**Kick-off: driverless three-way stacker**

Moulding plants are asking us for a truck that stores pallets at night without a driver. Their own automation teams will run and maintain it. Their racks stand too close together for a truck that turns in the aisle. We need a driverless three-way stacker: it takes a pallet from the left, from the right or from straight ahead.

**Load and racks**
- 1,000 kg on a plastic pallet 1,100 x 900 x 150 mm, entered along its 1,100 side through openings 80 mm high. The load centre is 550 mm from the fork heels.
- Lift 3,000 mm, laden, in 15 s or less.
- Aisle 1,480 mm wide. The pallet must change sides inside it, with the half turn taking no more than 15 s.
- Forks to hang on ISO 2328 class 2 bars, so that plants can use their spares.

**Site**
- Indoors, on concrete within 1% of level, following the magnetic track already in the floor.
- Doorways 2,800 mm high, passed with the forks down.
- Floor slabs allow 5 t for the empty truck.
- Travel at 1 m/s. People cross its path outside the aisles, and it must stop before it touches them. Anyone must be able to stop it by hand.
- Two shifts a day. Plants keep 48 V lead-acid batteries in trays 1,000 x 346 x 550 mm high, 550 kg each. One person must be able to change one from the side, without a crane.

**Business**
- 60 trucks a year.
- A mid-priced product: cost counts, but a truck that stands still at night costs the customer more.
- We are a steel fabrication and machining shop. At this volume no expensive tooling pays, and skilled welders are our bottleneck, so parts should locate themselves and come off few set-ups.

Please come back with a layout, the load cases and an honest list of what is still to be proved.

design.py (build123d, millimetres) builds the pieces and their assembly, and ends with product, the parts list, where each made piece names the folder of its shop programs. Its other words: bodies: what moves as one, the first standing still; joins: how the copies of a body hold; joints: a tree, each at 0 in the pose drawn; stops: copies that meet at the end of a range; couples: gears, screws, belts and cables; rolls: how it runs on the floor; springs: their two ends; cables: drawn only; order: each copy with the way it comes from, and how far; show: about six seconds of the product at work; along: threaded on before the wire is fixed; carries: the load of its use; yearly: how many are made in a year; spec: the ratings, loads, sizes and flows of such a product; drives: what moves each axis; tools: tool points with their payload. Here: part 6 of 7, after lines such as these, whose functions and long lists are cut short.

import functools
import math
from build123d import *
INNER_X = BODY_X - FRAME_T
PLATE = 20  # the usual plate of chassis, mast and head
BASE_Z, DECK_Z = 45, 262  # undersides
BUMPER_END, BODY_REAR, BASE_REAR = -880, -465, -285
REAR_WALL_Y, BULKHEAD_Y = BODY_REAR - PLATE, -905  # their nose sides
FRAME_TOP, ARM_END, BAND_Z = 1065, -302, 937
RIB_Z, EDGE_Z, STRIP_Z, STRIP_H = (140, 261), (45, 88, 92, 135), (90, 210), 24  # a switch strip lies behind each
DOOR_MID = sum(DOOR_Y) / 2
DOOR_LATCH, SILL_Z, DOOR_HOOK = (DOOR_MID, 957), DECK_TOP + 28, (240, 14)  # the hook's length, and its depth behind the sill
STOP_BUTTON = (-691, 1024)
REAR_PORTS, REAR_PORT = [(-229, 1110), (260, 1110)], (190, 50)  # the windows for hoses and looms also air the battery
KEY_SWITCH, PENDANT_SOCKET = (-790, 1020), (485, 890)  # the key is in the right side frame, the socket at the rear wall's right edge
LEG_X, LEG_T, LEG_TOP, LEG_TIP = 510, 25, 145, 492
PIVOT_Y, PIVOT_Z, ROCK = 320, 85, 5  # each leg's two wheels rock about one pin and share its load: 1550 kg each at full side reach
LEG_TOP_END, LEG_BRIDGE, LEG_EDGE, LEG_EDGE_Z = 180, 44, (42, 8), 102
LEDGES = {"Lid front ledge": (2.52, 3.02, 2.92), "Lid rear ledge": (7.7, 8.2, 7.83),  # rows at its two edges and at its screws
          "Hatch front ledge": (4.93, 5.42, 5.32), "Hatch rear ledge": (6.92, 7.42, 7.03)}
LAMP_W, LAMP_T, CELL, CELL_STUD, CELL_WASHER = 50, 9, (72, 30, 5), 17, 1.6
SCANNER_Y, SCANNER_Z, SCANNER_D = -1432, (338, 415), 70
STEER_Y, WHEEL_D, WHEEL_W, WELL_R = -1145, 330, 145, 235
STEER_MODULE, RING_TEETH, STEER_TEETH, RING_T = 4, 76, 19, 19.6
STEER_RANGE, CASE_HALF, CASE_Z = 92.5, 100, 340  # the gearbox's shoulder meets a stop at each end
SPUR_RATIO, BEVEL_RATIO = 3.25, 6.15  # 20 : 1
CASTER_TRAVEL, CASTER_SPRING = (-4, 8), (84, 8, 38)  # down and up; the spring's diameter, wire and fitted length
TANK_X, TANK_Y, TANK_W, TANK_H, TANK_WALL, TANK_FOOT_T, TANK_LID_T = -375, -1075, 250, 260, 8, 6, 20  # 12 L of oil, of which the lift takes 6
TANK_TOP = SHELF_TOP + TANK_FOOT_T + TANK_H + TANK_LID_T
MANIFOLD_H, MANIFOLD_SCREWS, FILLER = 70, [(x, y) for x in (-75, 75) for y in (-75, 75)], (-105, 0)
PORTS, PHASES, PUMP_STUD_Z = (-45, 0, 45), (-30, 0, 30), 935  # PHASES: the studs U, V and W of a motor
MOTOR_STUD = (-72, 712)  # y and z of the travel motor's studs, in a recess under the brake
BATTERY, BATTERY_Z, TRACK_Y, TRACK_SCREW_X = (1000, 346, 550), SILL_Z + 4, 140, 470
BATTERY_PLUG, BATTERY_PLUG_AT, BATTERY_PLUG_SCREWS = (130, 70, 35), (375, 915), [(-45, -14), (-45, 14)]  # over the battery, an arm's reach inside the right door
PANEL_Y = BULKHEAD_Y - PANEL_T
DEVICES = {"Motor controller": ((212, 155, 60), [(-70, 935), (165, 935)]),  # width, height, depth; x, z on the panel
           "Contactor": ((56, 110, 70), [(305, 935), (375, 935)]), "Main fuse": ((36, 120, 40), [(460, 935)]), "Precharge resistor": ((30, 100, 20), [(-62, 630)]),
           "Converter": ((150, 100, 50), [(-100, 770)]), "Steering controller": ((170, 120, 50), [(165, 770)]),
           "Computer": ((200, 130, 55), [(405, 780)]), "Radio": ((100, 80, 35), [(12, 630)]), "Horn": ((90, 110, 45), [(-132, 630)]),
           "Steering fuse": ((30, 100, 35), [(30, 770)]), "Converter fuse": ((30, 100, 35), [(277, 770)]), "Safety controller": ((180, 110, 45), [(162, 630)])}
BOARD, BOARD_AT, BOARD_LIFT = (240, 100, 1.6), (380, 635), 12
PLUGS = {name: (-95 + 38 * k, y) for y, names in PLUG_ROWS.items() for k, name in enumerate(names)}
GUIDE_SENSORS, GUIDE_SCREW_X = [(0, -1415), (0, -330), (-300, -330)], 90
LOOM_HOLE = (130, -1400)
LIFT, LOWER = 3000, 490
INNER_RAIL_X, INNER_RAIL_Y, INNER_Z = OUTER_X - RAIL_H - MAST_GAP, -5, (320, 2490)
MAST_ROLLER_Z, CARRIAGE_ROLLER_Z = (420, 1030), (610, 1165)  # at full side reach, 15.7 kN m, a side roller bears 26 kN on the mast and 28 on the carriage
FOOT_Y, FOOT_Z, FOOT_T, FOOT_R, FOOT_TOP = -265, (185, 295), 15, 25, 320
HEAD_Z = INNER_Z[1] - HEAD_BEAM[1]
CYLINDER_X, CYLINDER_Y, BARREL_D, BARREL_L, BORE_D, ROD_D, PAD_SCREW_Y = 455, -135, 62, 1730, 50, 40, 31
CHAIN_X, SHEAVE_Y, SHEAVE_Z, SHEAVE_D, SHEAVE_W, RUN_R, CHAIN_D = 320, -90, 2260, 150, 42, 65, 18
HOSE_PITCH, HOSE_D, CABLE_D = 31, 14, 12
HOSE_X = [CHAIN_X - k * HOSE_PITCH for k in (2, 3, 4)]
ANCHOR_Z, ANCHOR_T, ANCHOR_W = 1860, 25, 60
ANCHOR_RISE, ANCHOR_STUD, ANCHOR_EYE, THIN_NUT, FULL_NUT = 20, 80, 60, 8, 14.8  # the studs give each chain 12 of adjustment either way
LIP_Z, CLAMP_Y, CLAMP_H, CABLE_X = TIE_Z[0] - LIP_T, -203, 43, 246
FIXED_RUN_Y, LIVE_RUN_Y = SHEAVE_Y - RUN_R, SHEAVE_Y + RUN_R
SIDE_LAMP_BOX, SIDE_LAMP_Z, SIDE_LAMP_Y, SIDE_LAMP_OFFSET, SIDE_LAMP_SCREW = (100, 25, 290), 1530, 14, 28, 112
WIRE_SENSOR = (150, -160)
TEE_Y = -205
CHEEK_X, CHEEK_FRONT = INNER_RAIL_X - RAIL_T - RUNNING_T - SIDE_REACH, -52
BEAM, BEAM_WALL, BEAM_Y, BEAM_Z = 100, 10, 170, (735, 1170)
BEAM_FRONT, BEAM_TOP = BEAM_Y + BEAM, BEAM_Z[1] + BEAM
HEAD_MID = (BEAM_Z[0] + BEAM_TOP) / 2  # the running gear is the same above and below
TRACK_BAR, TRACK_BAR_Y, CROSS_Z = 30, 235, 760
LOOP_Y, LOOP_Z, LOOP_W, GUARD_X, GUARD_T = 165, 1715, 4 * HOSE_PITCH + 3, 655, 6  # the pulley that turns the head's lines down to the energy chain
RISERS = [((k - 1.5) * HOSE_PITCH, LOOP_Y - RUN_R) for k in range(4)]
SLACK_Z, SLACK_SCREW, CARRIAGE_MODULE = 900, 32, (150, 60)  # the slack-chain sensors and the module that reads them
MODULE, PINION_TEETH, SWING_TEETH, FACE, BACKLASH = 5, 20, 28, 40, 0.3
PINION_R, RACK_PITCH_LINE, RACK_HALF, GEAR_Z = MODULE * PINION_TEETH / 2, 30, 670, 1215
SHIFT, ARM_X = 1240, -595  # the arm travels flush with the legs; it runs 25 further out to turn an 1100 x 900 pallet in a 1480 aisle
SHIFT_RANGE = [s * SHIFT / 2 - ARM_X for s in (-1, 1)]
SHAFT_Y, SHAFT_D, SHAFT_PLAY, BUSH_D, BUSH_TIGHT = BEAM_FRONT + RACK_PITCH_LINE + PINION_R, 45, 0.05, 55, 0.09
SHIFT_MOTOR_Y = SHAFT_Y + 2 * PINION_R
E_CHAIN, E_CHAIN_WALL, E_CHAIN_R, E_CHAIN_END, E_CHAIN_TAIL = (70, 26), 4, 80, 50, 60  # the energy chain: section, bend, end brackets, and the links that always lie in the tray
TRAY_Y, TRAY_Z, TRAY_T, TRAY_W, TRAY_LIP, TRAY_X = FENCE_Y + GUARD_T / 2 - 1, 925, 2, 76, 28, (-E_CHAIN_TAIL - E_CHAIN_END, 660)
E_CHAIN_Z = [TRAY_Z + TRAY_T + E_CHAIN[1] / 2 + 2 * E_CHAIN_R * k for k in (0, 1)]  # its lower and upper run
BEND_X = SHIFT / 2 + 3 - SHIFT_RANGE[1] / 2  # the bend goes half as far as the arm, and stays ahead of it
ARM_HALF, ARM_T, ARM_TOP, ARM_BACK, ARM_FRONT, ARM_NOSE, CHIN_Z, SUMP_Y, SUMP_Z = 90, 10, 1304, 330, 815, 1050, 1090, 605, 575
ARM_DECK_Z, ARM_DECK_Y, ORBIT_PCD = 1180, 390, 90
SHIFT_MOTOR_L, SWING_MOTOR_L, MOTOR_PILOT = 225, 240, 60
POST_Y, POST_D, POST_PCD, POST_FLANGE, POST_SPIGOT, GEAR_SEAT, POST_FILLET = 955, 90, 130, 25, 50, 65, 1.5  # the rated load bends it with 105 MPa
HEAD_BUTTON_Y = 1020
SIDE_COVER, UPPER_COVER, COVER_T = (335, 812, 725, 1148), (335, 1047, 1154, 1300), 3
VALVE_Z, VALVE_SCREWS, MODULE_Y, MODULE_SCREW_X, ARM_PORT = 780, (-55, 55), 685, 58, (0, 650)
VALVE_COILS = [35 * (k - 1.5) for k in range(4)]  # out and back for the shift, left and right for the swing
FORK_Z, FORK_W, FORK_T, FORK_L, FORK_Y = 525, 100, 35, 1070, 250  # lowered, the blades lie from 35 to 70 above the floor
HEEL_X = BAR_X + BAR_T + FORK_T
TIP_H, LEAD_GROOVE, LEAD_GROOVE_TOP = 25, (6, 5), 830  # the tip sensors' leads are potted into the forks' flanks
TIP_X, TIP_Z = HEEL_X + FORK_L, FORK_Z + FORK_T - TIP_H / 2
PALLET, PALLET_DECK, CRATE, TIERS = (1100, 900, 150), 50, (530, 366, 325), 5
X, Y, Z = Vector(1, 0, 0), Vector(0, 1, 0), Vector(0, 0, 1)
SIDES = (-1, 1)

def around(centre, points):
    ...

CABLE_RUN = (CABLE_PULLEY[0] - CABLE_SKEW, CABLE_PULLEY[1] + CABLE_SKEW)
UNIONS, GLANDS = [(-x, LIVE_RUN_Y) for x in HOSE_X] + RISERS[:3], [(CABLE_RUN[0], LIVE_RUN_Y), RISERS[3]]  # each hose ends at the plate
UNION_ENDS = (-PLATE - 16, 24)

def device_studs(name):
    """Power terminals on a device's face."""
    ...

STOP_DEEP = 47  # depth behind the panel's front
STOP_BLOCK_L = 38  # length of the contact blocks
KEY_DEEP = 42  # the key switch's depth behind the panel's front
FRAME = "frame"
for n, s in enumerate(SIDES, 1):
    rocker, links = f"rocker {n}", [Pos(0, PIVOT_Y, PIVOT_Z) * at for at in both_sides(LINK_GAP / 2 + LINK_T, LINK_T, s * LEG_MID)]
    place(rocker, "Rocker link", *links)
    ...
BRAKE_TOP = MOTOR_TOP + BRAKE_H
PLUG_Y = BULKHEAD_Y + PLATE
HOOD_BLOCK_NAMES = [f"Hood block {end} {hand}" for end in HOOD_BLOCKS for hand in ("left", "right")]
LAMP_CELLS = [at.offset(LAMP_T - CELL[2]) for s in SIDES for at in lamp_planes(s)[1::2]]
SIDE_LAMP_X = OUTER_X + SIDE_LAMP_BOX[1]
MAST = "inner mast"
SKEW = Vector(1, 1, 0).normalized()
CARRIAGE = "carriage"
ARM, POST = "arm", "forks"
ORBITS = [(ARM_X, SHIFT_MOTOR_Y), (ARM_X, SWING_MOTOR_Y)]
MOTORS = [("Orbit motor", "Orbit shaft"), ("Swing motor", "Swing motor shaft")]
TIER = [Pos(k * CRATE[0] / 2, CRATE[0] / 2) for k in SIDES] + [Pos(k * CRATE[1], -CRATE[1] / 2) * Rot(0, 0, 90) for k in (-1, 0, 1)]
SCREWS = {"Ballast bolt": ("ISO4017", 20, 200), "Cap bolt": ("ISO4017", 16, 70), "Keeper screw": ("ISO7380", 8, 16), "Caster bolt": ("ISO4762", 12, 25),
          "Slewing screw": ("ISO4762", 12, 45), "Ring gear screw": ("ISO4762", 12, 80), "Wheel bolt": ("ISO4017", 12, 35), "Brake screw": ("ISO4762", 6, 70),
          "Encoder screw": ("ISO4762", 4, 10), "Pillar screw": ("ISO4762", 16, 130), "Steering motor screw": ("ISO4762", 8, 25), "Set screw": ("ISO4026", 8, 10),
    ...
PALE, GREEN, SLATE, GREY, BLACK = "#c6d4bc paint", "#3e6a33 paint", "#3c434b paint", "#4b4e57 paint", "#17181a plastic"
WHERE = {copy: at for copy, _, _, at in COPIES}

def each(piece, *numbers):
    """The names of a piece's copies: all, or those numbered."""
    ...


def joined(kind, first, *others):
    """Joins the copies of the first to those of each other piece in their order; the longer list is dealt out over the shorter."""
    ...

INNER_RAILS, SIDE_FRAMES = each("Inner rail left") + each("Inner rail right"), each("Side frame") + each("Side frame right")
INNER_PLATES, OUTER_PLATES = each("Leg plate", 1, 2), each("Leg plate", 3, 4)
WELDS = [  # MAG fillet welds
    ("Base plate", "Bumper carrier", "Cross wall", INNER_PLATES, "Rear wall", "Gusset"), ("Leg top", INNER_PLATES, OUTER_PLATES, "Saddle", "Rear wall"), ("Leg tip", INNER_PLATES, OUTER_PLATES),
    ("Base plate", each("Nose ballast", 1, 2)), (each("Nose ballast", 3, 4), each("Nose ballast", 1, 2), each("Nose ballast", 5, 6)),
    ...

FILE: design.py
JOINS = [
    *[join for first, *others in WELDS for join in joined("weld", first, *others)],
    *joined("press", "Load wheel", "Wheel bearing outer ring"), *joined("press", "Sheave", "Sheave bearing outer ring"), *joined("glue", "Dowel", "Arm bridge"),
    *joined("press", "Rocker link", "Rocker bush"), *joined("press", "Wheel axle", each("Rocker link", 1, 3), each("Rocker link", 2, 4)),
    *joined("press", "Post housing", "Post seal"), *joined("glue", "Leg edge", "Leg tip"), *joined("glue", "Side roller holder", "Roller stub"),  # the holder is set with retaining compound instead of screws
    *joined("press", "Ledge insert", [f"{name}-1" for name in LEDGES]),  # melted in hot
    *joined("press", "Shaft bush", "Roller plate"), *joined("press", "Idler bush", "Idler gear"), *joined("press", "Post housing", "Post bearing cup"),
    *joined("press", "Swing post", "Post bearing cone"), *joined("press", "Cable pulley pin", "Pulley hanger"), *joined("press", "Loop pin", each("Loop post", 1)),
    *joined("press", "Sheave pin", each("Sheave hanger", 3)), *joined("press", "Pulley pin", each("Sheave hanger", 2)),
    *joined("glue", "Bumper carrier", "Switch strip", "Bumper edge", "Bumper middle", "Bumper corner left", "Bumper corner right"),  # bonded instead of bolted
    *joined("glue", "Hood", *HOOD_BLOCK_NAMES, "Lid front ledge", "Lid rear ledge"), *joined("glue", "Nose cover", "Cover block"),
    *joined("glue", "Lid", "Hatch front ledge", "Hatch rear ledge", "Lamp bezel left", "Lamp bezel right"),
    *joined("snap", "Port liner", "Rear wall"), *joined("snap", "Window liner", ["Arm back-1", "Arm rib-1"]), *joined("snap", "Grommet", ["Deck-1", "Arm deck-1"]),
    *joined("snap", "Roller circlip", "Roller stub"), *joined("snap", "Sheave circlip", ["Pulley pin-1", "Sheave pin-1"]),
    *joined("snap", "Pulley circlip", ["Cable pulley pin-1", "Loop pin-1"]), *joined("snap", "Idler circlip", "Idler pin"),
    *joined("rests", "Battery", "Roller track"),
    *[[f"Crate-{n}", f"Crate-{n - len(TIER)}" if n > len(TIER) else "Pallet-1", "rests"] for n in range(1, TIERS * len(TIER) + 1)],
]


def axis_of(copy):
    return Plane(WHERE[copy]).z_dir


def hinge(name, on, copy, moves=None, axis=None, **more):
    """A hinge on the z axis of a copy."""
    return {"name": name, "type": "hinge", "on": on, "moves": moves or name, "at": list(WHERE[copy].position), "axis": list(axis or axis_of(copy)), **more}


def slide(name, on, moves, at, axis, low, high, **more):
    return {"name": name, "type": "slide", "on": on, "moves": moves, "at": list(at), "axis": list(axis), "range": [low, high], **more}


STROKE = (-LOWER / 2, (LIFT - LOWER) / 2)
JOINTS = [
    hinge("steer", FRAME, "Ring gear-1", "steering", range=[-STEER_RANGE, STEER_RANGE]), hinge("travel", "steering", "Drive wheel-1", "drive wheel"),
    hinge("layshaft", "steering", "Layshaft-1"), hinge("rotor", "steering", "Brake disc-1"), hinge("steering pinion", FRAME, "Steering pinion-1"),
    slide("lift", FRAME, MAST, (0, 0, MAST_ROLLER_Z[1]), Z, *STROKE), slide("carriage", MAST, CARRIAGE, (0, INNER_RAIL_Y, HEAD_MID), Z, *STROKE),
    slide("shift", CARRIAGE, ARM, (ARM_X, TRACK_BAR_Y, HEAD_MID), X, *SHIFT_RANGE), hinge("swing", ARM, "Swing post-1", POST, range=[0, 180]),
    hinge("shift shaft", ARM, "Shift shaft-1"), hinge("shift motor", ARM, "Motor pinion-1"), hinge("idler", ARM, "Idler gear-1"), hinge("swing motor", ARM, "Motor pinion-2"),
    slide("chain bend", CARRIAGE, "chain bend", (BEND_X - E_CHAIN_TAIL / 2, TRAY_Y, E_CHAIN_Z[0]), X, *[x / 2 for x in SHIFT_RANGE], lifts_off=True),
    *[joint for n in (1, 2) for joint in (
        hinge(f"rocker {n}", FRAME, f"Wheel pin-{n}", axis=X, range=[-ROCK, ROCK], holds_by="load"),
        slide(f"caster travel {n}", FRAME, f"caster head {n}", WHERE[f"Caster head-{n}"].position, Z, *CASTER_TRAVEL),
        hinge(f"caster {n}", f"caster head {n}", f"Caster fork-{n}"), hinge(f"caster wheel {n}", f"caster {n}", f"Caster wheel-{n}"),
        hinge(f"sheave {n}", MAST, f"Sheave-{n}"), hinge(f"weight roller {n}", ARM, f"Weight roller ring-{n}"))],
    *[hinge(f"load wheel {n}", f"rocker {(n + 1) // 2}", f"Load wheel-{n}") for n in range(1, 5)],
    *[hinge(f"{kind}{name} {n}", body, f"{piece}-{first + n}") for name, body, first in (("mast roller", MAST, 0), ("carriage roller", CARRIAGE, 4))
      for kind, piece in (("", "Mast roller outer ring"), ("side ", "Side roller")) for n in range(1, 5)],
    *[hinge(f"guide roller {n}", ARM, f"Guide roller ring-{n}") for n in range(1, 9)],
    hinge("hose pulley", MAST, "Hose pulley-1"), hinge("cable pulley", MAST, "Cable pulley-1"), hinge("loop pulley", CARRIAGE, "Loop pulley-1"),
]
COUPLES = [
    {"follows": "layshaft", "drive": "travel", "ratio": BEVEL_RATIO, "between": ["Layshaft-1", "Wheel shaft-1"], "unit": True},
    {"follows": "rotor", "drive": "layshaft", "ratio": -SPUR_RATIO, "between": ["Drive rotor-1", "Layshaft-1"], "unit": True},
    {"follows": "steering pinion", "drive": "steer", "ratio": -RING_TEETH / STEER_TEETH, "between": ["Steering pinion-1", "Ring gear-1"]},
    {"follows": "carriage", "drive": "lift", "ratio": 1, "cable": True},  # two leaf chains over the sheaves
    {"follows": "chain bend", "drive": "shift", "ratio": 0.5, "cable": True},
    {"follows": "shift shaft", "drive": "shift", "ratio": -math.degrees(1 / PINION_R), "between": ["Shift pinion-2", "Rack-2"]},
    {"follows": "shift motor", "drive": "shift shaft", "ratio": -1, "between": ["Motor pinion-1", "Shift pinion-2"]},
    {"follows": "idler", "drive": "swing", "ratio": -SWING_TEETH / PINION_TEETH, "between": ["Idler gear-1", "Swing gear-1"]},
    {"follows": "swing motor", "drive": "idler", "ratio": -1, "between": ["Motor pinion-2", "Idler gear-1"]},
]
DRIVES = [  # travel, steering, shift and swing have spring brakes; the lift is held by a poppet valve that shuts without current
    {"joint": "travel", "by": ["Drive motor-1", "Drive rotor-1"], "rated": 500, "peak": 1000, "speed": 347, "brake": True},  # 3.6 km/h
    {"joint": "steer", "by": ["Steering motor-1", "Steering shaft-1"], "rated": 380, "peak": 600, "speed": 45, "brake": True},
    # two bores of 50 at 114 bar and at the relief's 120, less 4%; the rated load needs 102 bar, and the pressure sensor stops the lift at 1100 kg
    {"joint": "lift", "by": ["Cylinder barrel-1", "Cylinder rod-1"], "rated": 43000, "peak": 45000, "speed": 115, "brake": True},
    {"joint": "shift", "by": ["Orbit motor-1", "Orbit shaft-1"], "rated": 4000, "peak": 9000, "speed": 200, "brake": True},
    # the head valve limits the swing, also on its stops: 45 bar give 470 N m at the gearbox and 630 at the post, the port reliefs' 50 bar 520 and 700
    {"joint": "swing", "by": ["Swing motor-1", "Swing motor shaft-1"], "rated": 600, "peak": 690, "speed": 15, "brake": True},  # the motor turns at 56 rpm
]


# ---- Order of assembly
def put(copies, way=None, travel=None, path=None):
    step = {"put": each(copies) if isinstance(copies, str) and copies[0] != "@" else [copies] if isinstance(copies, str) else copies}
    return [step | ({"path": [list(move) for move in path]} if path else {"from": list(way), "travel": travel} if way else {})]


def from_sides(piece, travel, way=X):
    """The first half of the copies from the left, the second from the right."""
    copies = each(piece) if isinstance(piece, str) else piece
    return put(copies[:len(copies) // 2], -way, travel) + put(copies[len(copies) // 2:], way, travel)


def axial(piece, travel=None, sign=1):
    """Each copy along its own axis: screws, nuts, pins and rings."""
    ways = {}
    for copy in each(piece) if isinstance(piece, str) else piece:
        ways.setdefault(tuple(round(v, 4) + 0 for v in axis_of(copy) * sign), []).append(copy)
    return [step for way, copies in ways.items() for step in put(copies, Vector(way), travel or SCREWS[copies[0].rpartition("-")[0]][2] + 5)]


def together(names, n=1):
    return [f"{name}-{n}" for name in names]


def group(name, *steps):
    return [{"group": name, "steps": [step for some in steps for step in some]}]


def bearings(kind, n):
    rings = [f"{kind} bearing outer ring", f"{kind} bearing inner ring"]
    return put(together(rings, 2 * n - 1), -X, 30) + put(each(f"{kind} sleeve", n), X, 120) + put(together(rings, 2 * n), X, 30)


def mast_rollers(numbers):
    sets = (["Mast roller inner ring", "Mast roller outer ring"], ["Roller circlip"], ["Roller shim"], ["Side roller holder", "Side roller"])
    return [step for n in numbers for names in sets for step in put(together(names, n), axis_of(f"Roller stub-{n}"), 50)]


def rocker(n):
    pair = (2 * n - 1, 2 * n)
    links = [group(f"link {k}", put(each("Rocker link", k)), put(each("Rocker bush", k), X, 20)) for k in pair]
    wheels = [group(f"load wheel {k}", put(each("Load wheel", k)), bearings("Wheel", k), from_sides(each("Wheel spacer", 2 * k - 1, 2 * k), 20)) + put(f"@load wheel {k}", X, 130) for k in pair]
    return group(f"rocker {n}", links[0], put(f"@link {pair[0]}"), put(each("Wheel axle", *pair), X, 20), *wheels, links[1], put(f"@link {pair[1]}", X, 20)) + put(f"@rocker {n}", -Z, 200)


def stop_button(n):
    way = axis_of(f"Stop button body-{n}")
    return put(together(["Stop button body", "Stop button head"], n), way, 80) + put(each("Stop button nut", n), -way, 60) + put(each("Stop button contacts", n), -way, 60)


def anchors(n):
    """The pair of anchors on the outer mast (0) or the carriage (1)."""
    return ([step for k in (1, 2) for name in [f"anchor {2 * n + k}"] for step in
             group(name, put(each("Chain anchor", 2 * n + k)), put(each("Thin nut", 4 * n + k), -Z, 90)) + put(f"@{name}", Z, 300)]
            + axial(each("Anchor nut", 2 * n + 1, 2 * n + 2), 50) + axial(each("Thin nut", 4 * n + 3, 4 * n + 4), 35))


def roller_plate(n):
    way, numbers = Z * SIDES[n - 1], range(4 * n - 3, 4 * n + 1)
    return (group(f"roller plate {n}", put(each("Roller plate", n)), put(each("Shaft bush", n), -way, 30), *[put(together(["Guide roller stud", "Guide roller ring"], k), -way, 50) for k in numbers],
                  put(each("Guide roller nut", *numbers), way, 30)) + put(each("Dowel", 2 * n - 1, 2 * n), way, 50) + put(f"@roller plate {n}", way, 100)
            + axial(each("Roller plate screw", *numbers)))


def orbit_motor(n, aside):
    return (put(together(MOTORS[n - 1]), path=[Z * -165, Y * aside, X * -300]) + axial(each("Orbit motor screw", *range(4 * n - 3, 4 * n + 1)))
            + put(each("Motor pinion", n), Z, 150) + axial(each("Set screw", 3 + n)))

ORDER = [step for steps in [
    # chassis
    put("Base plate"), *[put(each("Nose ballast", n, n + 1), Z, 300) for n in (1, 3, 5)], put("Cross wall", Z, 300), put("Bumper carrier", -Y, 700), from_sides(INNER_PLATES, 100),
    from_sides("Leg floor", 100), put("Leg top", Z, 150), put("Leg tip", Y, 150), put("Leg bridge", Z, 150), from_sides(OUTER_PLATES, 100), put("Saddle", Z, 150), put("Rear wall", Z, 300), put("Gusset", Y, 250), put("Deck", Z, 1100),
    put(each("Button plate", 4), Y, 30), from_sides("Step cover", 100), put("Bulkhead", Z, 1000), put("Shelf prop", Z, 600), group("shelf", put("Drive shelf"), put("Steering stop", -Z, 50)), put("@shelf", -Y, 600),
    *[group(f"side frame {n}", put([SIDE_FRAMES[n - 1]]), put(each("Button plate", *plates), X * -s, 30)) + put(f"@side frame {n}", X * s, 200) for n, s, plates in ((1, -1, (1,)), (2, 1, (2, 3)))],
    # the welded frame is drilled, tapped, blasted and painted here
    *[put([copy], Z, 1300) for copy in each("Ballast plate") + each("Battery floor")], axial("Ballast bolt"),
    rocker(1), rocker(2), axial("Wheel pin", 200, -1), from_sides("Pin keeper", 50), axial("Keeper screw"), from_sides("Leg scanner", 100, -X), axial("Leg scanner screw"), put("Leg edge", Y, 50),
    *[put(together(["Caster plate", "Caster spring", "Caster head", "Caster fork", "Caster wheel"], n), -Z, 300) for n in (1, 2)], axial("Caster bolt"),
    # drive and steering
    put(together(["Slewing outer ring", "Slewing inner ring"]), Z, 700), axial("Slewing screw"),
    group("wheel drive", put(together(["Gearbox case", "Drive motor", "Drive rotor", "Layshaft", "Wheel shaft"])), put("Drive wheel", -X, 250), axial("Wheel bolt")), put("@wheel drive", -Z, 900),
    put("Ring gear", Z, 700), axial("Ring gear screw"), put(together(["Brake", "Brake disc"]), Z, 400), axial("Brake screw"), put("Travel encoder", Z, 300), axial("Encoder screw"),
    group("steering drive", put("Steering bracket"), put(together(["Steering motor", "Steering shaft"]), Z, 100), axial("Steering motor screw"), put("Steering pinion", -Z, 60), axial(each("Set screw", 1))),
    put("Steering pillar", Z, 700), put("@steering drive", Z, 700), axial("Pillar screw"),
    # power pack, panel and battery
    group("tank", put("Tank foot"), put("Tank wall", Z, 50), put("Tank lid", Z, 50), *[put(name, -Y, 30) for name in ("Drain ring", "Drain plug", "Level glass")]), put("@tank", Z, 700), axial("Tank screw"),
    put("Power pack", Z, 700), axial("Manifold screw"), axial("Filler cap", 20),
    group("panel", put("Control panel"), *[put(name, -Y, 100) for name in DEVICES], axial("Device screw"), axial("Board spacer", 20), put("Safety board", -Y, 100), axial("Board screw")),
    put("@panel", Z, 600), axial("Panel screw"), put("Roller track", Z, 1000), axial("Track screw"), put("Battery plug", Y, 60), axial("Battery plug screw"),
    put("Battery", X, 1200), put("Battery chock", path=[Z * 640, Y * 100, Z * 300]), axial("Chock screw"),
    stop_button(1), stop_button(2), put("Pendant socket", Y, 80), put("Pendant socket nut", -Y, 60),
    put("Key switch", X, 80), put("Key switch nut", -X, 60), put("Port liner", Y, 50), put(each("Grommet", 1), path=[Z * 40, Y * -300]),
    put("Guide sensor", -Z, 60), put("Earth strap", -Z, 60), axial("Sensor screw"), put("Obstacle scanner", -Y, 150), axial("Scanner screw"),
    # mast
    group("carriage", put(each("Carriage cheek", 1)), *[put(name, X, 200) for name in ("Carriage plate", "Carriage strut", "Carriage tie")], put(each("Carriage cheek", 2), X, 50),
          put("Loop post", Y, 250), axial(each("Roller stub", 5, 6, 7, 8), 30), from_sides("Carriage upright", 50),
          put("Shift beam", Y, 50), from_sides("Track bar", 50, Z), put("Rack seat", Y, 50),
          put("Wear strip", Y, 150), put("Hose fence", Z + Y, 150), put("Chain tray", Y, 150), put("Shift stop", Y, 150), put("Hose guard", -Y, 50),
          put("Rack", Y, 50), axial("Rack screw"), mast_rollers((5, 6, 7, 8)), put("Loop pulley", Z, 150), put("Loop pin", -X, 200),
          put(each("Pulley circlip", 2), X, 30), anchors(1), axial("Gland", 30), axial("Hose union", 45), put(each("Head module", 1), path=[Z * -70, Y * 300]), axial(each("Head module screw", 1, 2)),
          from_sides("Slack sensor", 30, -X), axial("Slack sensor screw"), put(each("Chain end", 1), path=[Z * 40, Y * 150]), axial(each("Chain end screw", 1, 2)), axial("Chain end nut", 15),
          put("Chain bend", path=[Z * TRAY_LIP, Y * 150])),
    group("inner mast", put("Head beam"), put("Sheave hanger", -Z, 50), put("Pulley hanger", -Z, 50), put(INNER_RAILS, Y, 100), axial(each("Roller stub", 1, 2, 3, 4), 30),
          from_sides(each("Running strip", 3, 4), 60, -X), put("Inner tie", -Y, 100), put("Mast post", -Y, 200), from_sides("Head cheek", 50), put("Top plate", Z, 50), mast_rollers((1, 2, 3, 4)),
          *[group(f"sheave {n}", put(each("Sheave", n)), bearings("Sheave", n), from_sides(each("Sheave spacer", 2 * n - 1, 2 * n), 20)) + put(f"@sheave {n}", Y, 250) for n in (1, 2)],
          group("hose pulley", put("Pulley pin"), put("Hose pulley", -X, 250)), put("@hose pulley", path=[X * 92, Y * 250]), put("Sheave pin", path=[X * -88, Y * 250]),
          *[put(each("Sheave circlip", n), path=[X * s * 10, Z * -200, Y * 250]) for n, s in ((1, -1), (2, 1))],
          put("Cable pulley", -Z, 200), axial("Cable pulley pin", 60, -1), put(each("Pulley circlip", 1), path=[SKEW * 10, Z * -200, Y * 250]), put("@carriage", -Z, 1600)),
    group("mast", put("Outer rail"), axial("Trunnion", 30), from_sides(each("Running strip", 1, 2), 60, -X), put("Foot beam", -Y, 100), put(each("Tie knee", 1, 2), Z, 120), put("Foot plate", -Y, 250),
          put(each("Tie knee", 3, 4, 5, 6), -Y, 50), put("Band tie", -Y, 50), from_sides("Band strap", 50), from_sides("Band doubler", 50), put("Band gusset", -Y, 250), put("Tie lip", -Y, 250),
          put("Anchor bracket", -Z, 50), put("Top tie", Z, 300), from_sides("Tie strap", 50), from_sides("Lamp box", 50),
          *[put(together(["Cylinder barrel", "Cylinder rod"], n), Z, 2000) for n in (1, 2)], axial("Barrel screw"), put("Barrel saddle", Z, 150), axial("U-bolt", 130, -1), axial("U-bolt nut", 25),
          put("Flow valve", Z, 100), axial("Flow valve screw"), put("Height encoder", Z, 100), axial("Height encoder screw"), put("Hose clamp", -Z, 100), put("Cable clamp", -Z, 100), axial("Clamp screw"), anchors(0),
          put("Rod pad", Z, 50), axial("Rod screw"), put("@inner mast", Z, 2000),
          *[put(each("Pad screw", 2 * n - 1, 2 * n), path=[Z * -40, X * s * 200]) for n, s in ((1, -1), (2, 1))], from_sides("Side lamp", 30), axial("Lamp screw"), axial("Trunnion shim", 70)),
    put("@mast", Z, 1000), put("Saddle cap", Z, 100), axial("Cap bolt"), put(each("Band shim", 1, 2), Z, 200),
    *[put(copies, path=[X * -s * 230, Z * 300]) for n, s in enumerate(SIDES) for copies in (each("Band shim", 3 + n), each("Band bolt")[4 * n:4 * n + 4])],
    # load head
    # deck and chin are welded round a mandrel through their bores, and the bridges on a jig that stands in the deck's bore for the shift motor
    group("arm", put(each("Arm side", 1)), *[put(name, X, 200) for name in ("Arm deck", "Arm chin")], put("Idler pin", Z, 150),
          *[put(name, X, 200) for name in ("Arm back", "Arm front", "Sump floor", "Arm rib", "Deck rib", "Arm bridge", "Arm nose")], put("Arm keeper", -Y, 50), put("Chain carrier", -Y, 50), put(each("Arm side", 2), X, 50),
          group("post housing", put("Post housing"), from_sides("Post bearing cup", 60, Z), put(each("Post bearing cone", 1), -Z, 60), put(each("Post seal", 1), -Z, 30), axial(each("Grease nipple", 4), 20)),
          put("@post housing", -Z, 200), axial("Housing screw"), put("Swing post", -Z, 300), put(each("Post bearing cone", 2), Z, 150), put(each("Post seal", 2), Z, 150),
          *[put(each("Post key", n), path=[X * s * 15, Z * 150]) for n, s in ((1, 1), (2, -1))], put("Swing gear", Z, 150), put("Post nut", Z, 100), group("idler", put("Idler gear"), put("Idler bush", Z, 50)), put("@idler", Z, 150), put("Idler circlip", Z, 100),
          put(each("Grease nipple", 1), Z, 100), put(each("Grommet", 2), Z, 150), put(each("Window liner", 1), path=[Y * 120, Z * -500]), put(each("Window liner", 2), path=[Y * 85, Z * 60, X * -300]),
          *[put(copies, path=[Z * 250, Y * 28, X * -300]) for copies in (each("Head module", 2), each("Head module screw", 3, 4))], orbit_motor(2, -23),
          put("Head valve", path=[Y * -60 + Z * 105, X * -300]), axial("Head valve screw"), put(each("Chain end", 2), -Y, 100), axial(each("Chain end screw", 3, 4)),
          *[put(together(["Weight roller stud", "Weight roller ring"], n), -Y, 70) for n in (1, 2)], axial("Stud spacer", 35), axial("Weight roller nut", 35)),
    put("@arm", Y, 400), roller_plate(1),
    group("shift shaft", put("Shift shaft"), put("Shaft key", X, 20), from_sides("Shift pinion", 150, Z), axial(each("Set screw", 2, 3)), axial(each("Grease nipple", 2, 3), 20)), put("@shift shaft", Z, 700), orbit_motor(1, 10), roller_plate(2),
    from_sides("Arm side cover", 50), from_sides("Arm upper cover", 50), axial("Arm cover screw"),
    group("top cover", put("Arm top cover"), stop_button(3)), put("@top cover", Z, 80), axial("Top cover screw"),
    group("fork carrier", put("Carrier top"), put("Carrier web", -Z, 50), put("Fork bar", X, 50), put("Bar post", X, 50), axial("Stop washer", 20), axial("Swing stop")),
    put("@fork carrier", path=[Z * -10, X * 400]), axial("Post screw"),
    from_sides("Fork", 200, Y), axial("Fork screw"), put("Tip sensor", X, 50), axial("Tip screw"),
    # bumper and covers
    *[put(name, -Y, 700) for name in ("Switch strip", "Bumper edge", "Bumper middle", "Bumper corner left", "Bumper corner right")],
    group("nose cover", put("Nose cover"), put("Cover block", Y, 100)), put("@nose cover", -Y, 400), axial("Cover screw"),
    group("hood", put("Hood"), *[put(name, -Z, 700) for name in (*HOOD_BLOCK_NAMES[2:], "Lid rear ledge")], *[put(name, Y - Z, 300) for name in (*HOOD_BLOCK_NAMES[:2], "Lid front ledge")],
          axial(each("Ledge insert")[:4], 20)),
    put("@hood", Z, 800), axial("Hood screw"),
    group("lid", put("Lid"), put("Hatch front ledge", -Z, 400), put("Hatch rear ledge", -Z, 400), put("Lamp bezel left", LAMP_CELLS[1].z_dir, 50), put("Lamp bezel right", LAMP_CELLS[4].z_dir, 50),
          axial("Lamp cell", 30), axial("Cell washer", 20), axial("Cell nut", 20), axial(each("Ledge insert")[4:], 20)),
    put("@lid", Z - Y, 400), axial("Lid screw"),  # the lid lifts off instead of hinging
    put("Hatch", Z, 200), axial("Hatch screw"),
    *[group(f"door {n}", put(each("Battery door", n)), put(each("Door hook", n), X * -s, 30)) + put(f"@door {n}", path=[Z * (DOOR_HOOK[1] + 1), X * s * 60]) for n, s in enumerate(SIDES, 1)], axial("Door latch", 25),
    # the load
    put("Pallet", X, 1200), *[put(each("Crate", *range(k * len(TIER) + 1, (k + 1) * len(TIER) + 1)), Z, 300) for k in range(TIERS)],
] for step in steps]

# ---- Chains, hoses and cables
def cable(d, finish, *way):
    """way: corners (or lists of a corner and its bend's radius), and names of the bodies that the next corners lie on."""
    body, corners, through = FRAME, [], []
    for item in way:
        if isinstance(item, str):
            body = item
        else:
            at, *radius = item if isinstance(item, list) else [item]
            corners.append((body, Vector(at), radius[0] if radius else BEND * d))
    runs = [(b[1] - a[1]).normalized() for a, b in zip(corners, corners[1:])]
    for (body, at, radius), before, after in zip(corners, runs[:1] + runs, runs + runs[-1:]):
        reach = radius * math.tan(math.radians(before.get_angle(after)) / 2)
        for point, heading in ((at - before * reach, before), (at + after * reach, after)):
            if not through or (point - Vector(through[-1][1])).length > 1:
                through.append([body, [round(v, 2) for v in point], [round(v, 4) for v in heading]])
    return {"d": d, "finish": finish, "through": through}


def over(z, *runs):
    """The corners of a half turn over a pulley whose axle is at z."""
    return [[(x, y, z + RUN_R), RUN_R] for x, y in runs]


def terminal(name, stud=None, copy=0, at=(0, 0)):
    """A stud of a device on the panel, or a socket in its face."""
    (_, _, depth), places = DEVICES[name]
    (x, z), = around(places[copy], [at if stud is None else device_studs(name)[stud]])
    return Vector(x, PANEL_Y - depth - (0 if stud is None else 10), z)


def plug(name, lane=0):
    (x, z), = around(BOARD_AT, [PLUGS[name]])
    return Vector(x + 4 * lane, PANEL_Y - BOARD_LIFT - BOARD[2], z)


def ahead(start, y):
    """Straight out of the panel."""
    return [start, Vector(start.X, y, start.Z)]


def jumper(d, finish, start, end, y):
    return cable(d, finish, *ahead(start, y), *ahead(end, y)[::-1])


def to_rear(start, lane):
    """From the panel up its right edge and over the bulkhead."""
    y = -990 - 14 * lane
    return [*ahead(start, y), (515, y, start.Z), (515, y, 1040), (430 - 14 * lane, y, PORT_Z), (430 - 14 * lane, BULKHEAD_Y + 60, PORT_Z)]


def through_port(x):
    return [(x, REAR_WALL_Y - 70, PORT_Z), (x, BODY_REAR + 30, PORT_Z)]


def to_nose(start, lane):
    """From the panel round the steering gear."""
    x = 320 + 10 * lane
    return [*ahead(start, -1000), (x, -1060, 490), (x, -1330, 490)]


def to_arm(k, start):
    """From the carriage plate over the loop pulley, through the energy chain, in at the arm's back and down under the shift motor."""
    (x, y), (low, high), back = RISERS[k], E_CHAIN_Z, BEAM_Y - 24
    aside, lane, down, z = x + TRAY_X[0] - 110, TRAY_Y - (k - 1.5) * 15.5, ARM_X - E_CHAIN_END - 5, high - 86 - 16 * k
    return [(x, y, start), *over(LOOP_Z, (x, y), (x, LOOP_Y + RUN_R)), (x, LOOP_Y + RUN_R, BEAM_TOP + 300), (x, back, BEAM_TOP + 110), (x, back, BEAM_Z[1] - 30),
            (aside, back, low + 70), (aside, back, low), (aside + 45, lane, low), "chain bend", *[[(BEND_X + E_CHAIN_R, lane, run), E_CHAIN_R] for run in E_CHAIN_Z],
            ARM, (down, lane, high), (down, lane, z), (down, SHAFT_Y - 30, z), (down, SHAFT_Y + 70, z - 130)]


def to_leg(s, start, lane, x, z):
    """From the panel along a leg's inner face, at the height z."""
    along = s * (LEG_X - 7)
    return [*to_rear(start, lane), *through_port(x), (x, BODY_REAR + 30, z + 100), (s * 430, -255, z), (along, -200, z), (along, 150, z)]


def to_side(start, lane, x, y, z):
    """From the panel over the battery to the back of a switch in a side frame."""
    return [*to_rear(start, lane), (430 - 14 * lane, y, PORT_Z), (430 - 14 * lane, y, z), (x, y, z)]


def to_gear_room(x, y):
    """From the arm's module up through the deck's grommet."""
    return [ARM, (ARM_X + 30, MODULE_Y + 5 * x, MODULE_TOP), (ARM_X + 70, MODULE_Y, 720), (ARM_X + 70, ARM_PORT[1], 1000), *[(ARM_X + x, ARM_PORT[1] + y, z) for z in (1100, LEAD_Z)]]


def behind(cell):
    return [cell.offset(-CELL_STUD).origin, cell.offset(-45).origin]


BEND, PORT_Z, RED, DARK, LOOM = 3.05, REAR_PORTS[0][1], "red rubber", "black rubber", "grey rubber"
PORT_Y, PORT_LEVEL = TANK_Y + 88, TANK_TOP + MANIFOLD_H / 2  # the manifold's ports
VALVE_Y, MODULE_TOP, MOTOR_ENDS = ARM_FRONT - ARM_T - 70, SUMP_Z + ARM_T + 45, (ARM_DECK_Z - SHIFT_MOTOR_L, ARM_DECK_Z - SWING_MOTOR_L)
LEAD_Z = ARM_TOP - 7  # between the swing post's end and the cover
UNION_Z, LINK_Z, UNDER_MODULE = [CROSS_Z + PLATE + z for z in UNION_ENDS], CROSS_Z - 95, CROSS_Z - 45
CHAINS = [cable(CHAIN_D, "#4a4032 blackened steel", (x, FIXED_RUN_Y, ANCHOR_Z + ANCHOR_RISE + ANCHOR_EYE), MAST, *over(SHEAVE_Z, (x, FIXED_RUN_Y), (x, LIVE_RUN_Y)),
                CARRIAGE, (x, LIVE_RUN_Y, CROSS_Z + PLATE + ANCHOR_RISE + ANCHOR_EYE)) for x in (-CHAIN_X, CHAIN_X)]
ENERGY_CHAIN = [cable(E_CHAIN[1] - 2, BLACK, body, (x - tail, y, z), "chain bend", (BEND_X - tail, y, z))
                for body, x, tail, z in zip((CARRIAGE, ARM), (0, ARM_X), (E_CHAIN_TAIL, 0), E_CHAIN_Z) for y in (TRAY_Y - 23, TRAY_Y, TRAY_Y + 23)]
HOSES = [
    cable(20, LOOM, (TANK_X - 70, PORT_Y, PORT_LEVEL), (TANK_X - 70, -924, PORT_LEVEL), (TANK_X - 70, -924, PORT_Z), (TANK_X - 70, -800, PORT_Z), *through_port(-298), (-298, -330, PORT_Z),
          (-298, -330, BAND_Z - 70), (-CYLINDER_X, -245, 700), (-CYLINDER_X + 60, -300, 530), (0, -310, 470), (0, TEE_Y, 440), (0, TEE_Y, FOOT_TOP + 50)),  # lift
    *[cable(16, DARK, (s * 40, TEE_Y, FOOT_TOP + 20), (s * (CYLINDER_X - 70), TEE_Y, FOOT_TOP + 20), (s * (CYLINDER_X - 22), CYLINDER_Y - 22, FOOT_TOP + 20)) for s in SIDES],
    cable(HOSE_D, "#55595f rubber", MAST, *[(s * x, y, z) for s in SIDES for x, y, z in [(490, -237, HEAD_Z + 6), (490, -237, 2265), (400, -250, 2265), (400, -250, 2400)][::-s]]),  # joins the cylinders' air sides; it ends at the beam
    *[cable(HOSE_D, "#b0975a rubber", (TANK_X + port + 20, PORT_Y, PORT_LEVEL), (TANK_X + port + 20, -935, PORT_LEVEL), (TANK_X + port + 20, -935, PORT_Z), (TANK_X + port + 20, -840, PORT_Z),
            *through_port(-x), (-x, FIXED_RUN_Y, PORT_Z), (-x, FIXED_RUN_Y, LIP_Z - CLAMP_H), MAST, *over(SHEAVE_Z, (-x, FIXED_RUN_Y), (-x, LIVE_RUN_Y)), CARRIAGE, (-x, LIVE_RUN_Y, UNION_Z[1]))
      for x, port in zip(HOSE_X, PORTS)],  # pressure, return and leak oil of the head, each in three lengths with swaged ends
    *[cable(HOSE_D, "#b0975a rubber", CARRIAGE, (*a, UNION_Z[0]), (*a, LINK_Z), (*b, LINK_Z), (*b, UNION_Z[0])) for a, b in zip(UNIONS, UNIONS[3:])],
    *[cable(HOSE_D, "#b0975a rubber", CARRIAGE, *to_arm(k, UNION_Z[1]), *[(ARM_X - 0.6 * port, y, VALVE_Z + 32) for y in (SUMP_Y - 70, VALVE_Y)]) for k, port in enumerate(PORTS)],
    *[cable(HOSE_D, DARK, ARM, (ARM_X + s * 20, VALVE_Y + 20, VALVE_Z + 50), (ARM_X + s * 20, VALVE_Y + 20, MOTOR_ENDS[1])) for s in SIDES],  # swing
    *[cable(HOSE_D, DARK, ARM, (ARM_X + s * 55, VALVE_Y + 35, VALVE_Z + 50), (ARM_X + s * 55, VALVE_Y + 35, 900), (ARM_X + s * 12, SUMP_Y + 50, 900),
            (ARM_X + s * 12, SHIFT_MOTOR_Y, 900), (ARM_X + s * 12, SHIFT_MOTOR_Y, MOTOR_ENDS[0])) for s in SIDES],  # shift
]
PUMP, TRAVEL = ([terminal("Motor controller", k, copy) for k in range(5)] for copy in (0, 1))
FUSED, LINE, MAIN = terminal("Main fuse", 1), *([terminal("Contactor", k, copy) for k in (0, 1)] for copy in (1, 0))
CELLS_TOP, POLE_Y = BATTERY_Z + BATTERY[2] + 8, PLUG_Y + BATTERY_PLUG[2] / 2
(TRUCK_HALF, BATTERY_HALF), (MINUS_Z, PLUS_Z) = ([centre + s * half for s in SIDES] for centre, half in zip(BATTERY_PLUG_AT, (BATTERY_PLUG[0] / 2, 15)))
POWER = [
    cable(CABLE_D, RED, (450, DOOR_MID + 135, CELLS_TOP), (450, DOOR_MID + 135, PLUS_Z), (500, DOOR_MID, PLUS_Z), (500, POLE_Y, PLUS_Z), (BATTERY_HALF, POLE_Y, PLUS_Z)),
    cable(CABLE_D, DARK, (450, DOOR_MID - 135, CELLS_TOP), (450, DOOR_MID - 135, 1000), (525, POLE_Y, 1000), (525, POLE_Y, MINUS_Z), (BATTERY_HALF, POLE_Y, MINUS_Z)),
    *[cable(CABLE_D, finish, (TRUCK_HALF, POLE_Y, z), (x, POLE_Y, z), (x, POLE_Y, 1085), (end.X, y, 1085), *ahead(end, y)[::-1])
      for finish, x, z, y, end in ((RED, 260, PLUS_Z, -1010, terminal("Main fuse", 0)), (DARK, 230, MINUS_Z, -1060, TRAVEL[1]))],
    jumper(CABLE_D, RED, FUSED, LINE[1], -1035), jumper(CABLE_D, RED, LINE[0], MAIN[1], -1035), jumper(CABLE_D, RED, MAIN[0], TRAVEL[0], -1035),
    jumper(CABLE_D, RED, TRAVEL[0], PUMP[0], -1025), jumper(CABLE_D, DARK, TRAVEL[1], PUMP[1], -1025),
    jumper(4, RED, MAIN[1], terminal("Precharge resistor", 0), -1044), jumper(4, RED, terminal("Precharge resistor", 1), terminal("Steering fuse", 0), -990),
    jumper(6, RED, TRAVEL[0], terminal("Steering fuse", 0), -1010), jumper(6, RED, terminal("Steering fuse", 1), terminal("Steering controller", 0), -1000),
    jumper(6, DARK, TRAVEL[1], terminal("Steering controller", 1), -1015), jumper(4, DARK, PUMP[1], terminal("Converter", at=(-50, 15)), -1000),
    jumper(4, RED, FUSED, terminal("Converter fuse", 0), -1070), jumper(4, RED, terminal("Converter fuse", 1), terminal("Converter", at=(50, 15)), -1025),
    *[cable(CABLE_D, "orange rubber", *ahead(stud, -1075 + y), (TANK_X + 100, TANK_Y + y, PUMP_STUD_Z)) for stud, y in zip(PUMP[2:], PHASES[::-1])],
    *[cable(CABLE_D, "orange rubber", *ahead(stud, -1085), (x + 60, STEER_Y, 1040), "steering", (x, STEER_Y - 128, 960), (x, STEER_Y - 128, MOTOR_STUD[1]),
            (x, STEER_Y + MOTOR_STUD[0] - 16, MOTOR_STUD[1])) for stud, x in zip(TRAVEL[2:], PHASES)],
    cable(10, "orange rubber", *ahead(terminal("Steering controller", 2), STEER_Y + 40)),
]
SOCKETS = [terminal("Computer", at=(x, z)) for z in (30, 0, -30) for x in (-75, -25, 25, 75)]
GUARD_ROWS = {24: ("supply", "scanners", "feedback", "computer", "speed", "key"), 0: ("relays", "right button", "left button", "pendant", "left edge", "right edge"),
              -24: ("lower strip", "upper strip", "nose scanner", "left scanner", "right scanner", "height")}
GUARD = {name: terminal("Safety controller", at=(75 - 30 * k, z)) for z, names in GUARD_ROWS.items() for k, name in enumerate(names)}  # the safety controller's sockets
GROOVE_X, GROOVE_Y = HEEL_X - FORK_T / 2, FORK_Y - (FORK_W - LEAD_GROOVE[1]) / 2
SIGNALS = [
    jumper(6, LOOM, terminal("Converter", at=(0, -15)), plug("supply"), -1010), jumper(8, LOOM, plug("computer"), SOCKETS[9], -1000),
    jumper(6, LOOM, SOCKETS[8], terminal("Radio"), -990), jumper(6, LOOM, SOCKETS[4], terminal("Steering controller", at=(20, -25)), -990),
    jumper(6, LOOM, SOCKETS[0], terminal("Motor controller", None, 1, (60, -45)), -995), jumper(6, LOOM, *[terminal("Motor controller", None, copy, (20, -45)) for copy in (0, 1)], -995),
    *[jumper(5, LOOM, plug("contactor", s), terminal("Contactor", None, copy), -1080) for copy, s in enumerate(SIDES)], jumper(4, DARK, SOCKETS[1], terminal("Horn"), -1005),
    *[jumper(4, LOOM, plug("enable", k - 1), end, -1045 - 6 * k)
      for k, end in enumerate([*[terminal("Motor controller", None, copy, (90, -45)) for copy in (0, 1)], terminal("Steering controller", at=(65, -25))])],
    *[jumper(4, LOOM, plug(header), GUARD[name], -978) for header, name in (("controller", "supply"), ("scanners", "scanners"), ("feedback", "feedback"), ("relays", "relays"))],
    jumper(4, LOOM, terminal("Computer", at=(-90, -15)), GUARD["computer"], -986),
    cable(4, LOOM, *ahead(terminal("Converter", at=(0, 15)), -1020), (-100, -1020, PORT_Z), (-100, KEY_SWITCH[0] + 4, PORT_Z), (-100, KEY_SWITCH[0] + 4, KEY_SWITCH[1]), (INNER_X - KEY_DEEP, KEY_SWITCH[0] + 4, KEY_SWITCH[1])),
    cable(6, LOOM, *to_side(GUARD["key"], 1, INNER_X - KEY_DEEP, KEY_SWITCH[0] - 4, KEY_SWITCH[1])),
    *[cable(4, LOOM, *to_rear(start, lane), (x, -640, PORT_Z), (x, -640, PENDANT_SOCKET[1]), (x, BODY_REAR + COVER_T - KEY_DEEP, PENDANT_SOCKET[1]))
      for start, lane, x in ((GUARD["pendant"], 1.5, PENDANT_SOCKET[0] + 3), (SOCKETS[3], 7.5, PENDANT_SOCKET[0] - 3))],
    cable(5, LOOM, *ahead(GUARD["speed"], -1020), (70, -1020, 930), (50, STEER_Y + 40, 940), "steering", (10, STEER_Y + 10, 905), (10, STEER_Y + 10, BRAKE_TOP + 36)),
    cable(5, LOOM, *ahead(terminal("Motor controller", None, 1, (-30, -45)), -1040), (60, STEER_Y + 30, 930), "steering", (0, STEER_Y, 905), (0, STEER_Y, BRAKE_TOP + 36)),
    cable(5, LOOM, *ahead(plug("brake"), -1025), (110, -1025, 700), (70, -1060, 900), "steering", (0, STEER_Y + 50, 885), (0, STEER_Y + 50, BRAKE_TOP)),
    *[cable(6, LOOM, *to_side(GUARD[name], lane, s * (INNER_X - STOP_DEEP), *STOP_BUTTON)) for s, name, lane in ((-1, "left button", 0.5), (1, "right button", 0))],
    *[cable(6, LOOM, *to_nose(GUARD[name], lane), (x, LOOM_HOLE[1], 490), (x, LOOM_HOLE[1], z), (0, LOOM_HOLE[1] + 10, z), (0, -1464, z))
      for name, lane, x, z in zip(("lower strip", "upper strip"), (0.3, -0.4), (LOOM_HOLE[0], LOOM_HOLE[0] + 8), STRIP_Z)],
    cable(6, LOOM, *to_nose(SOCKETS[10], 1), (LOOM_HOLE[0] - 8, LOOM_HOLE[1], 480), (LOOM_HOLE[0] - 8, LOOM_HOLE[1], 120), (*GUIDE_SENSORS[0], 120), (*GUIDE_SENSORS[0], BASE_Z)),
    cable(6, LOOM, *to_nose(GUARD["nose scanner"], 2), (0, SCANNER_Y + 18, 470), (0, SCANNER_Y + 18, SCANNER_Z[1] + 3)),
    *[cable(6, DARK, *to_leg(s, GUARD[name], lane, x, 100), *[(s * (LEG_X - 7), y, 60) for y in (220, PIVOT_Y - 40)]) for s, name, lane, x in ((-1, "left scanner", 3, -152), (1, "right scanner", 3.5, 305))],
    *[cable(4, DARK, *to_leg(s, GUARD[name], lane, port, 90), *[(s * x, y, z) for x, y, z in ((LEG_X - 7, 220, 45), (LEG_X - 7, 420, 45), (LEG_X - 15, LEG_TIP + 4, LEG_EDGE_Z), (LEG_X + 5, LEG_TIP + 4, LEG_EDGE_Z))])
      for s, name, lane, port in ((-1, "left edge", 2, -178), (1, "right edge", 2.5, 315))],
    cable(4, LOOM, *to_nose(SOCKETS[11], 6)[:-1], (380, -1300, 600), (TANK_X + 160, -1300, PORT_LEVEL), (TANK_X + 160, TANK_Y - 50, PORT_LEVEL), (TANK_X + 133, TANK_Y - 50, PORT_LEVEL)),
    *[cable(4, LOOM, *to_nose(plug("valves", k - 1), 3 + k)[:-1], (350 + 10 * k, -1300, 600), (TANK_X + x, -1300, PORT_LEVEL), (TANK_X + x, TANK_Y - 148, PORT_LEVEL)) for k, x in enumerate(PORTS)],
    cable(3, DARK, *ahead(plug("lamps"), -1090), *behind(LAMP_CELLS[3])[::-1]),
    *[cable(3, DARK, *behind(LAMP_CELLS[a]), *behind(LAMP_CELLS[b])[::-1]) for a, b in ((3, 4), (4, 5), (5, 2), (2, 1), (1, 0))],
    *[cable(4, DARK, *to_rear(plug("lamps", s), 5 + s / 2), *through_port(x), (s * 530, -390, FRAME_TOP + 6), (s * 530, SIDE_LAMP_Y - 60, FRAME_TOP + 6), (s * 530, SIDE_LAMP_Y - 60, SIDE_LAMP_Z - 150),
            (s * 530, SIDE_LAMP_Y, SIDE_LAMP_Z - 40), (s * 530, SIDE_LAMP_Y, SIDE_LAMP_Z), (s * SIDE_LAMP_X, SIDE_LAMP_Y, SIDE_LAMP_Z)) for s, x in ((-1, -165), (1, 325))],
    *[cable(6, DARK, *to_rear(SOCKETS[5 + k], 6 + k), *through_port(195 + 12 * k), (195 + 12 * k, BODY_REAR + 30, 200), (x, y, 130), (x, y, BASE_Z)) for k, (x, y) in enumerate(GUIDE_SENSORS[1:])],
    cable(6, DARK, *to_rear(GUARD["height"], 4), *through_port(280), (280, BODY_REAR + 30, 400), (WIRE_SENSOR[0], -290, FOOT_TOP + 45), (WIRE_SENSOR[0], WIRE_SENSOR[1] - 20, FOOT_TOP + 45)),
    cable(1.5, "stainless steel", (*WIRE_SENSOR, FOOT_TOP + 63), MAST, (*WIRE_SENSOR, HEAD_Z)),
    cable(CABLE_D, DARK, *ahead(SOCKETS[2], -1100), (430, -1100, 1000), (330, -1060, PORT_Z), *through_port(CABLE_X), (CABLE_X, FIXED_RUN_Y, PORT_Z), (CABLE_X, FIXED_RUN_Y, LIP_Z - CLAMP_H),
          MAST, *over(SHEAVE_Z, (CABLE_X, FIXED_RUN_Y), CABLE_RUN), (*CABLE_RUN, SHEAVE_Z - 70), CARRIAGE, (*GLANDS[0], CROSS_Z + 60), (*GLANDS[0], LINK_Z),
          *[(GLANDS[0][0], CARRIAGE_MODULE[1], z) for z in (LINK_Z, UNDER_MODULE)]),
    cable(CABLE_D, DARK, CARRIAGE, *[(CARRIAGE_MODULE[0] - 30, CARRIAGE_MODULE[1], z) for z in (UNDER_MODULE, LINK_Z)], *to_arm(3, LINK_Z),
          (ARM_X - 15, SUMP_Y - 70, VALVE_Z + 10), (ARM_X - 15, MODULE_Y, VALVE_Z + 10), (ARM_X - 15, MODULE_Y, MODULE_TOP)),
    *[cable(4, LOOM, CARRIAGE, *[(s * (CHEEK_X - 36), y, z) for y, z in ((LIVE_RUN_Y + 15, SLACK_Z), (140, SLACK_Z), (140, CROSS_Z - 25))],
            *[(CARRIAGE_MODULE[0] + s * 30, y, CROSS_Z - 25) for y in (140, CARRIAGE_MODULE[1] + 55)]) for s in SIDES],
    *[cable(4, LOOM, ARM, (ARM_X + 0.7 * x, MODULE_Y + 55, MODULE_TOP - 15), (ARM_X + x, VALVE_Y + 35, MODULE_TOP - 15), (ARM_X + x, VALVE_Y + 35, VALVE_Z - 105)) for x in VALVE_COILS],
    *[cable(4, LOOM, ARM, (ARM_X - 30, MODULE_Y + 20 * s, MODULE_TOP), (ARM_X - 70, MODULE_Y, 720), (ARM_X - 32, MODULE_Y, 880), (ARM_X - 32, y, 880), (ARM_X - 32, y, end))
      for s, (_, y), end in zip(SIDES, ORBITS, MOTOR_ENDS)],
    cable(4, LOOM, *to_gear_room(0, 6), (ARM_X + 62, POST_Y - 55, LEAD_Z), *[(ARM_X + x, HEAD_BUTTON_Y + 5, ARM_TOP + COVER_T + 8 - STOP_DEEP) for x in (62, STOP_BLOCK_L / 2)]),
    *[cable(4, DARK, *to_gear_room(3 * s, 0), (ARM_X + 3 * s, POST_Y, LEAD_Z), POST, *[(ARM_X + x, POST_Y + s * y, z) for x, y, z in (
        (0, 3, 900), (GROOVE_X, 40, LEAD_GROOVE_TOP - 15), (GROOVE_X, GROOVE_Y, LEAD_GROOVE_TOP - 15), (GROOVE_X, GROOVE_Y, TIP_Z), (TIP_X, GROOVE_Y, TIP_Z))]) for s in SIDES],
]
# 48 V from the battery (320 Ah) through the plug, where it is also charged, and the 300 A fuse to two contactors in series; no pole touches the chassis.
# The first charges the three controllers through the resistor, and the second then bridges it:
#   travel motor 100 A (peak 200) and its encoder: second 350 A controller; pump motor 200 A: first one; cables of 50 mm2;
#   steering motor 10 A, its brake and encoder: 50 A controller behind a 30 A fuse; cables of 6 mm2.
# 24 V 12 A from the converter (10 A fuse ahead of the contactors, 2.5 mm2, switched on by the key) to the safety board, which fuses each branch:
#   5 A: computer 1 A, and through it radio, horn, pendant, three guide sensors, load pressure sensor and, by CAN, the controllers and two modules;
#     carriage module: both slack-chain sensors, which stop the lowering; arm module 2 A: four valve coils, the encoders of shift and swing, both fork tip sensors, the arm's stop button;
#   7.5 A, behind the two stop relays in series: contactor coils 2 x 0.5 A, travel brake 1.7 A, three manifold coils 0.8 A each, the controllers' enable inputs;
#   2 A: three scanners 0.25 A each, through the safety controller's terminals, and lamps 0.6 A; 1 A: the safety controller, with the height encoder and the travel encoder's second head.
# Stopping. Each stop button, bumper strip and leg edge has a cable and two inputs of its own at the safety controller, fed with different test pulses: a bridged channel,
# a short between the two or one to 24 V stops the truck. The arm's module reads the arm's button in the same way and reports by safety CAN, so a crushed head cable stops it too.
# Two safe outputs feed one relay each. Either relay drops both contactors and the enables, sets the brakes and shuts the valves; they close again only if the feedback loop
# through their own and the contactors' mirror contacts shows that none has welded. Buttons, strips and edges latch the stop until the key is turned to reset.
# Scanners. Each has one cable: supply, two OSSD lines, a warning line, and two complementary pairs by which the safety controller chooses its field set from speed, direction and height.
# The warning field slows the truck and sounds the horn; a stop by the protective field ends by itself when that has been clear for 2 s. The controller watches each set's speed:
#   1 m/s, where the laden truck stops in 0.8 m: 1.2 m beyond legs and load, or 2 m beyond the bumper; 0.3 m/s near a rack or station, a stop of 0.11 m: 0.25 m, each leg scanner seeing the far leg's tip;
#   at rest, or with the forks under 250, where head and pallet stand in the leg scanners' plane: fields cut back round them, and 0.03 m/s, a stop of 4 mm in the leg edges' 8. Lift, shift and swing work on.
# The fields for travel are the shortest allowed: at hand-over they are set longer than a laden stop measured on the plant's dustiest floor.
# Manual. Two key contacts tell the controller the mode. While the pendant's hold-to-run switch is held, it passes over scanners, strips and edges, never the buttons, and allows 0.3 m/s and the hydraulics.
# Load out. Until the encoders of shift and swing show the load within the truck's width, the computer holds the truck still, and the safety controller stops it if it moves.
# The computer turns the load only low, with the pallet just above the legs.
CABLES = CHAINS + ENERGY_CHAIN + HOSES + POWER + SIGNALS
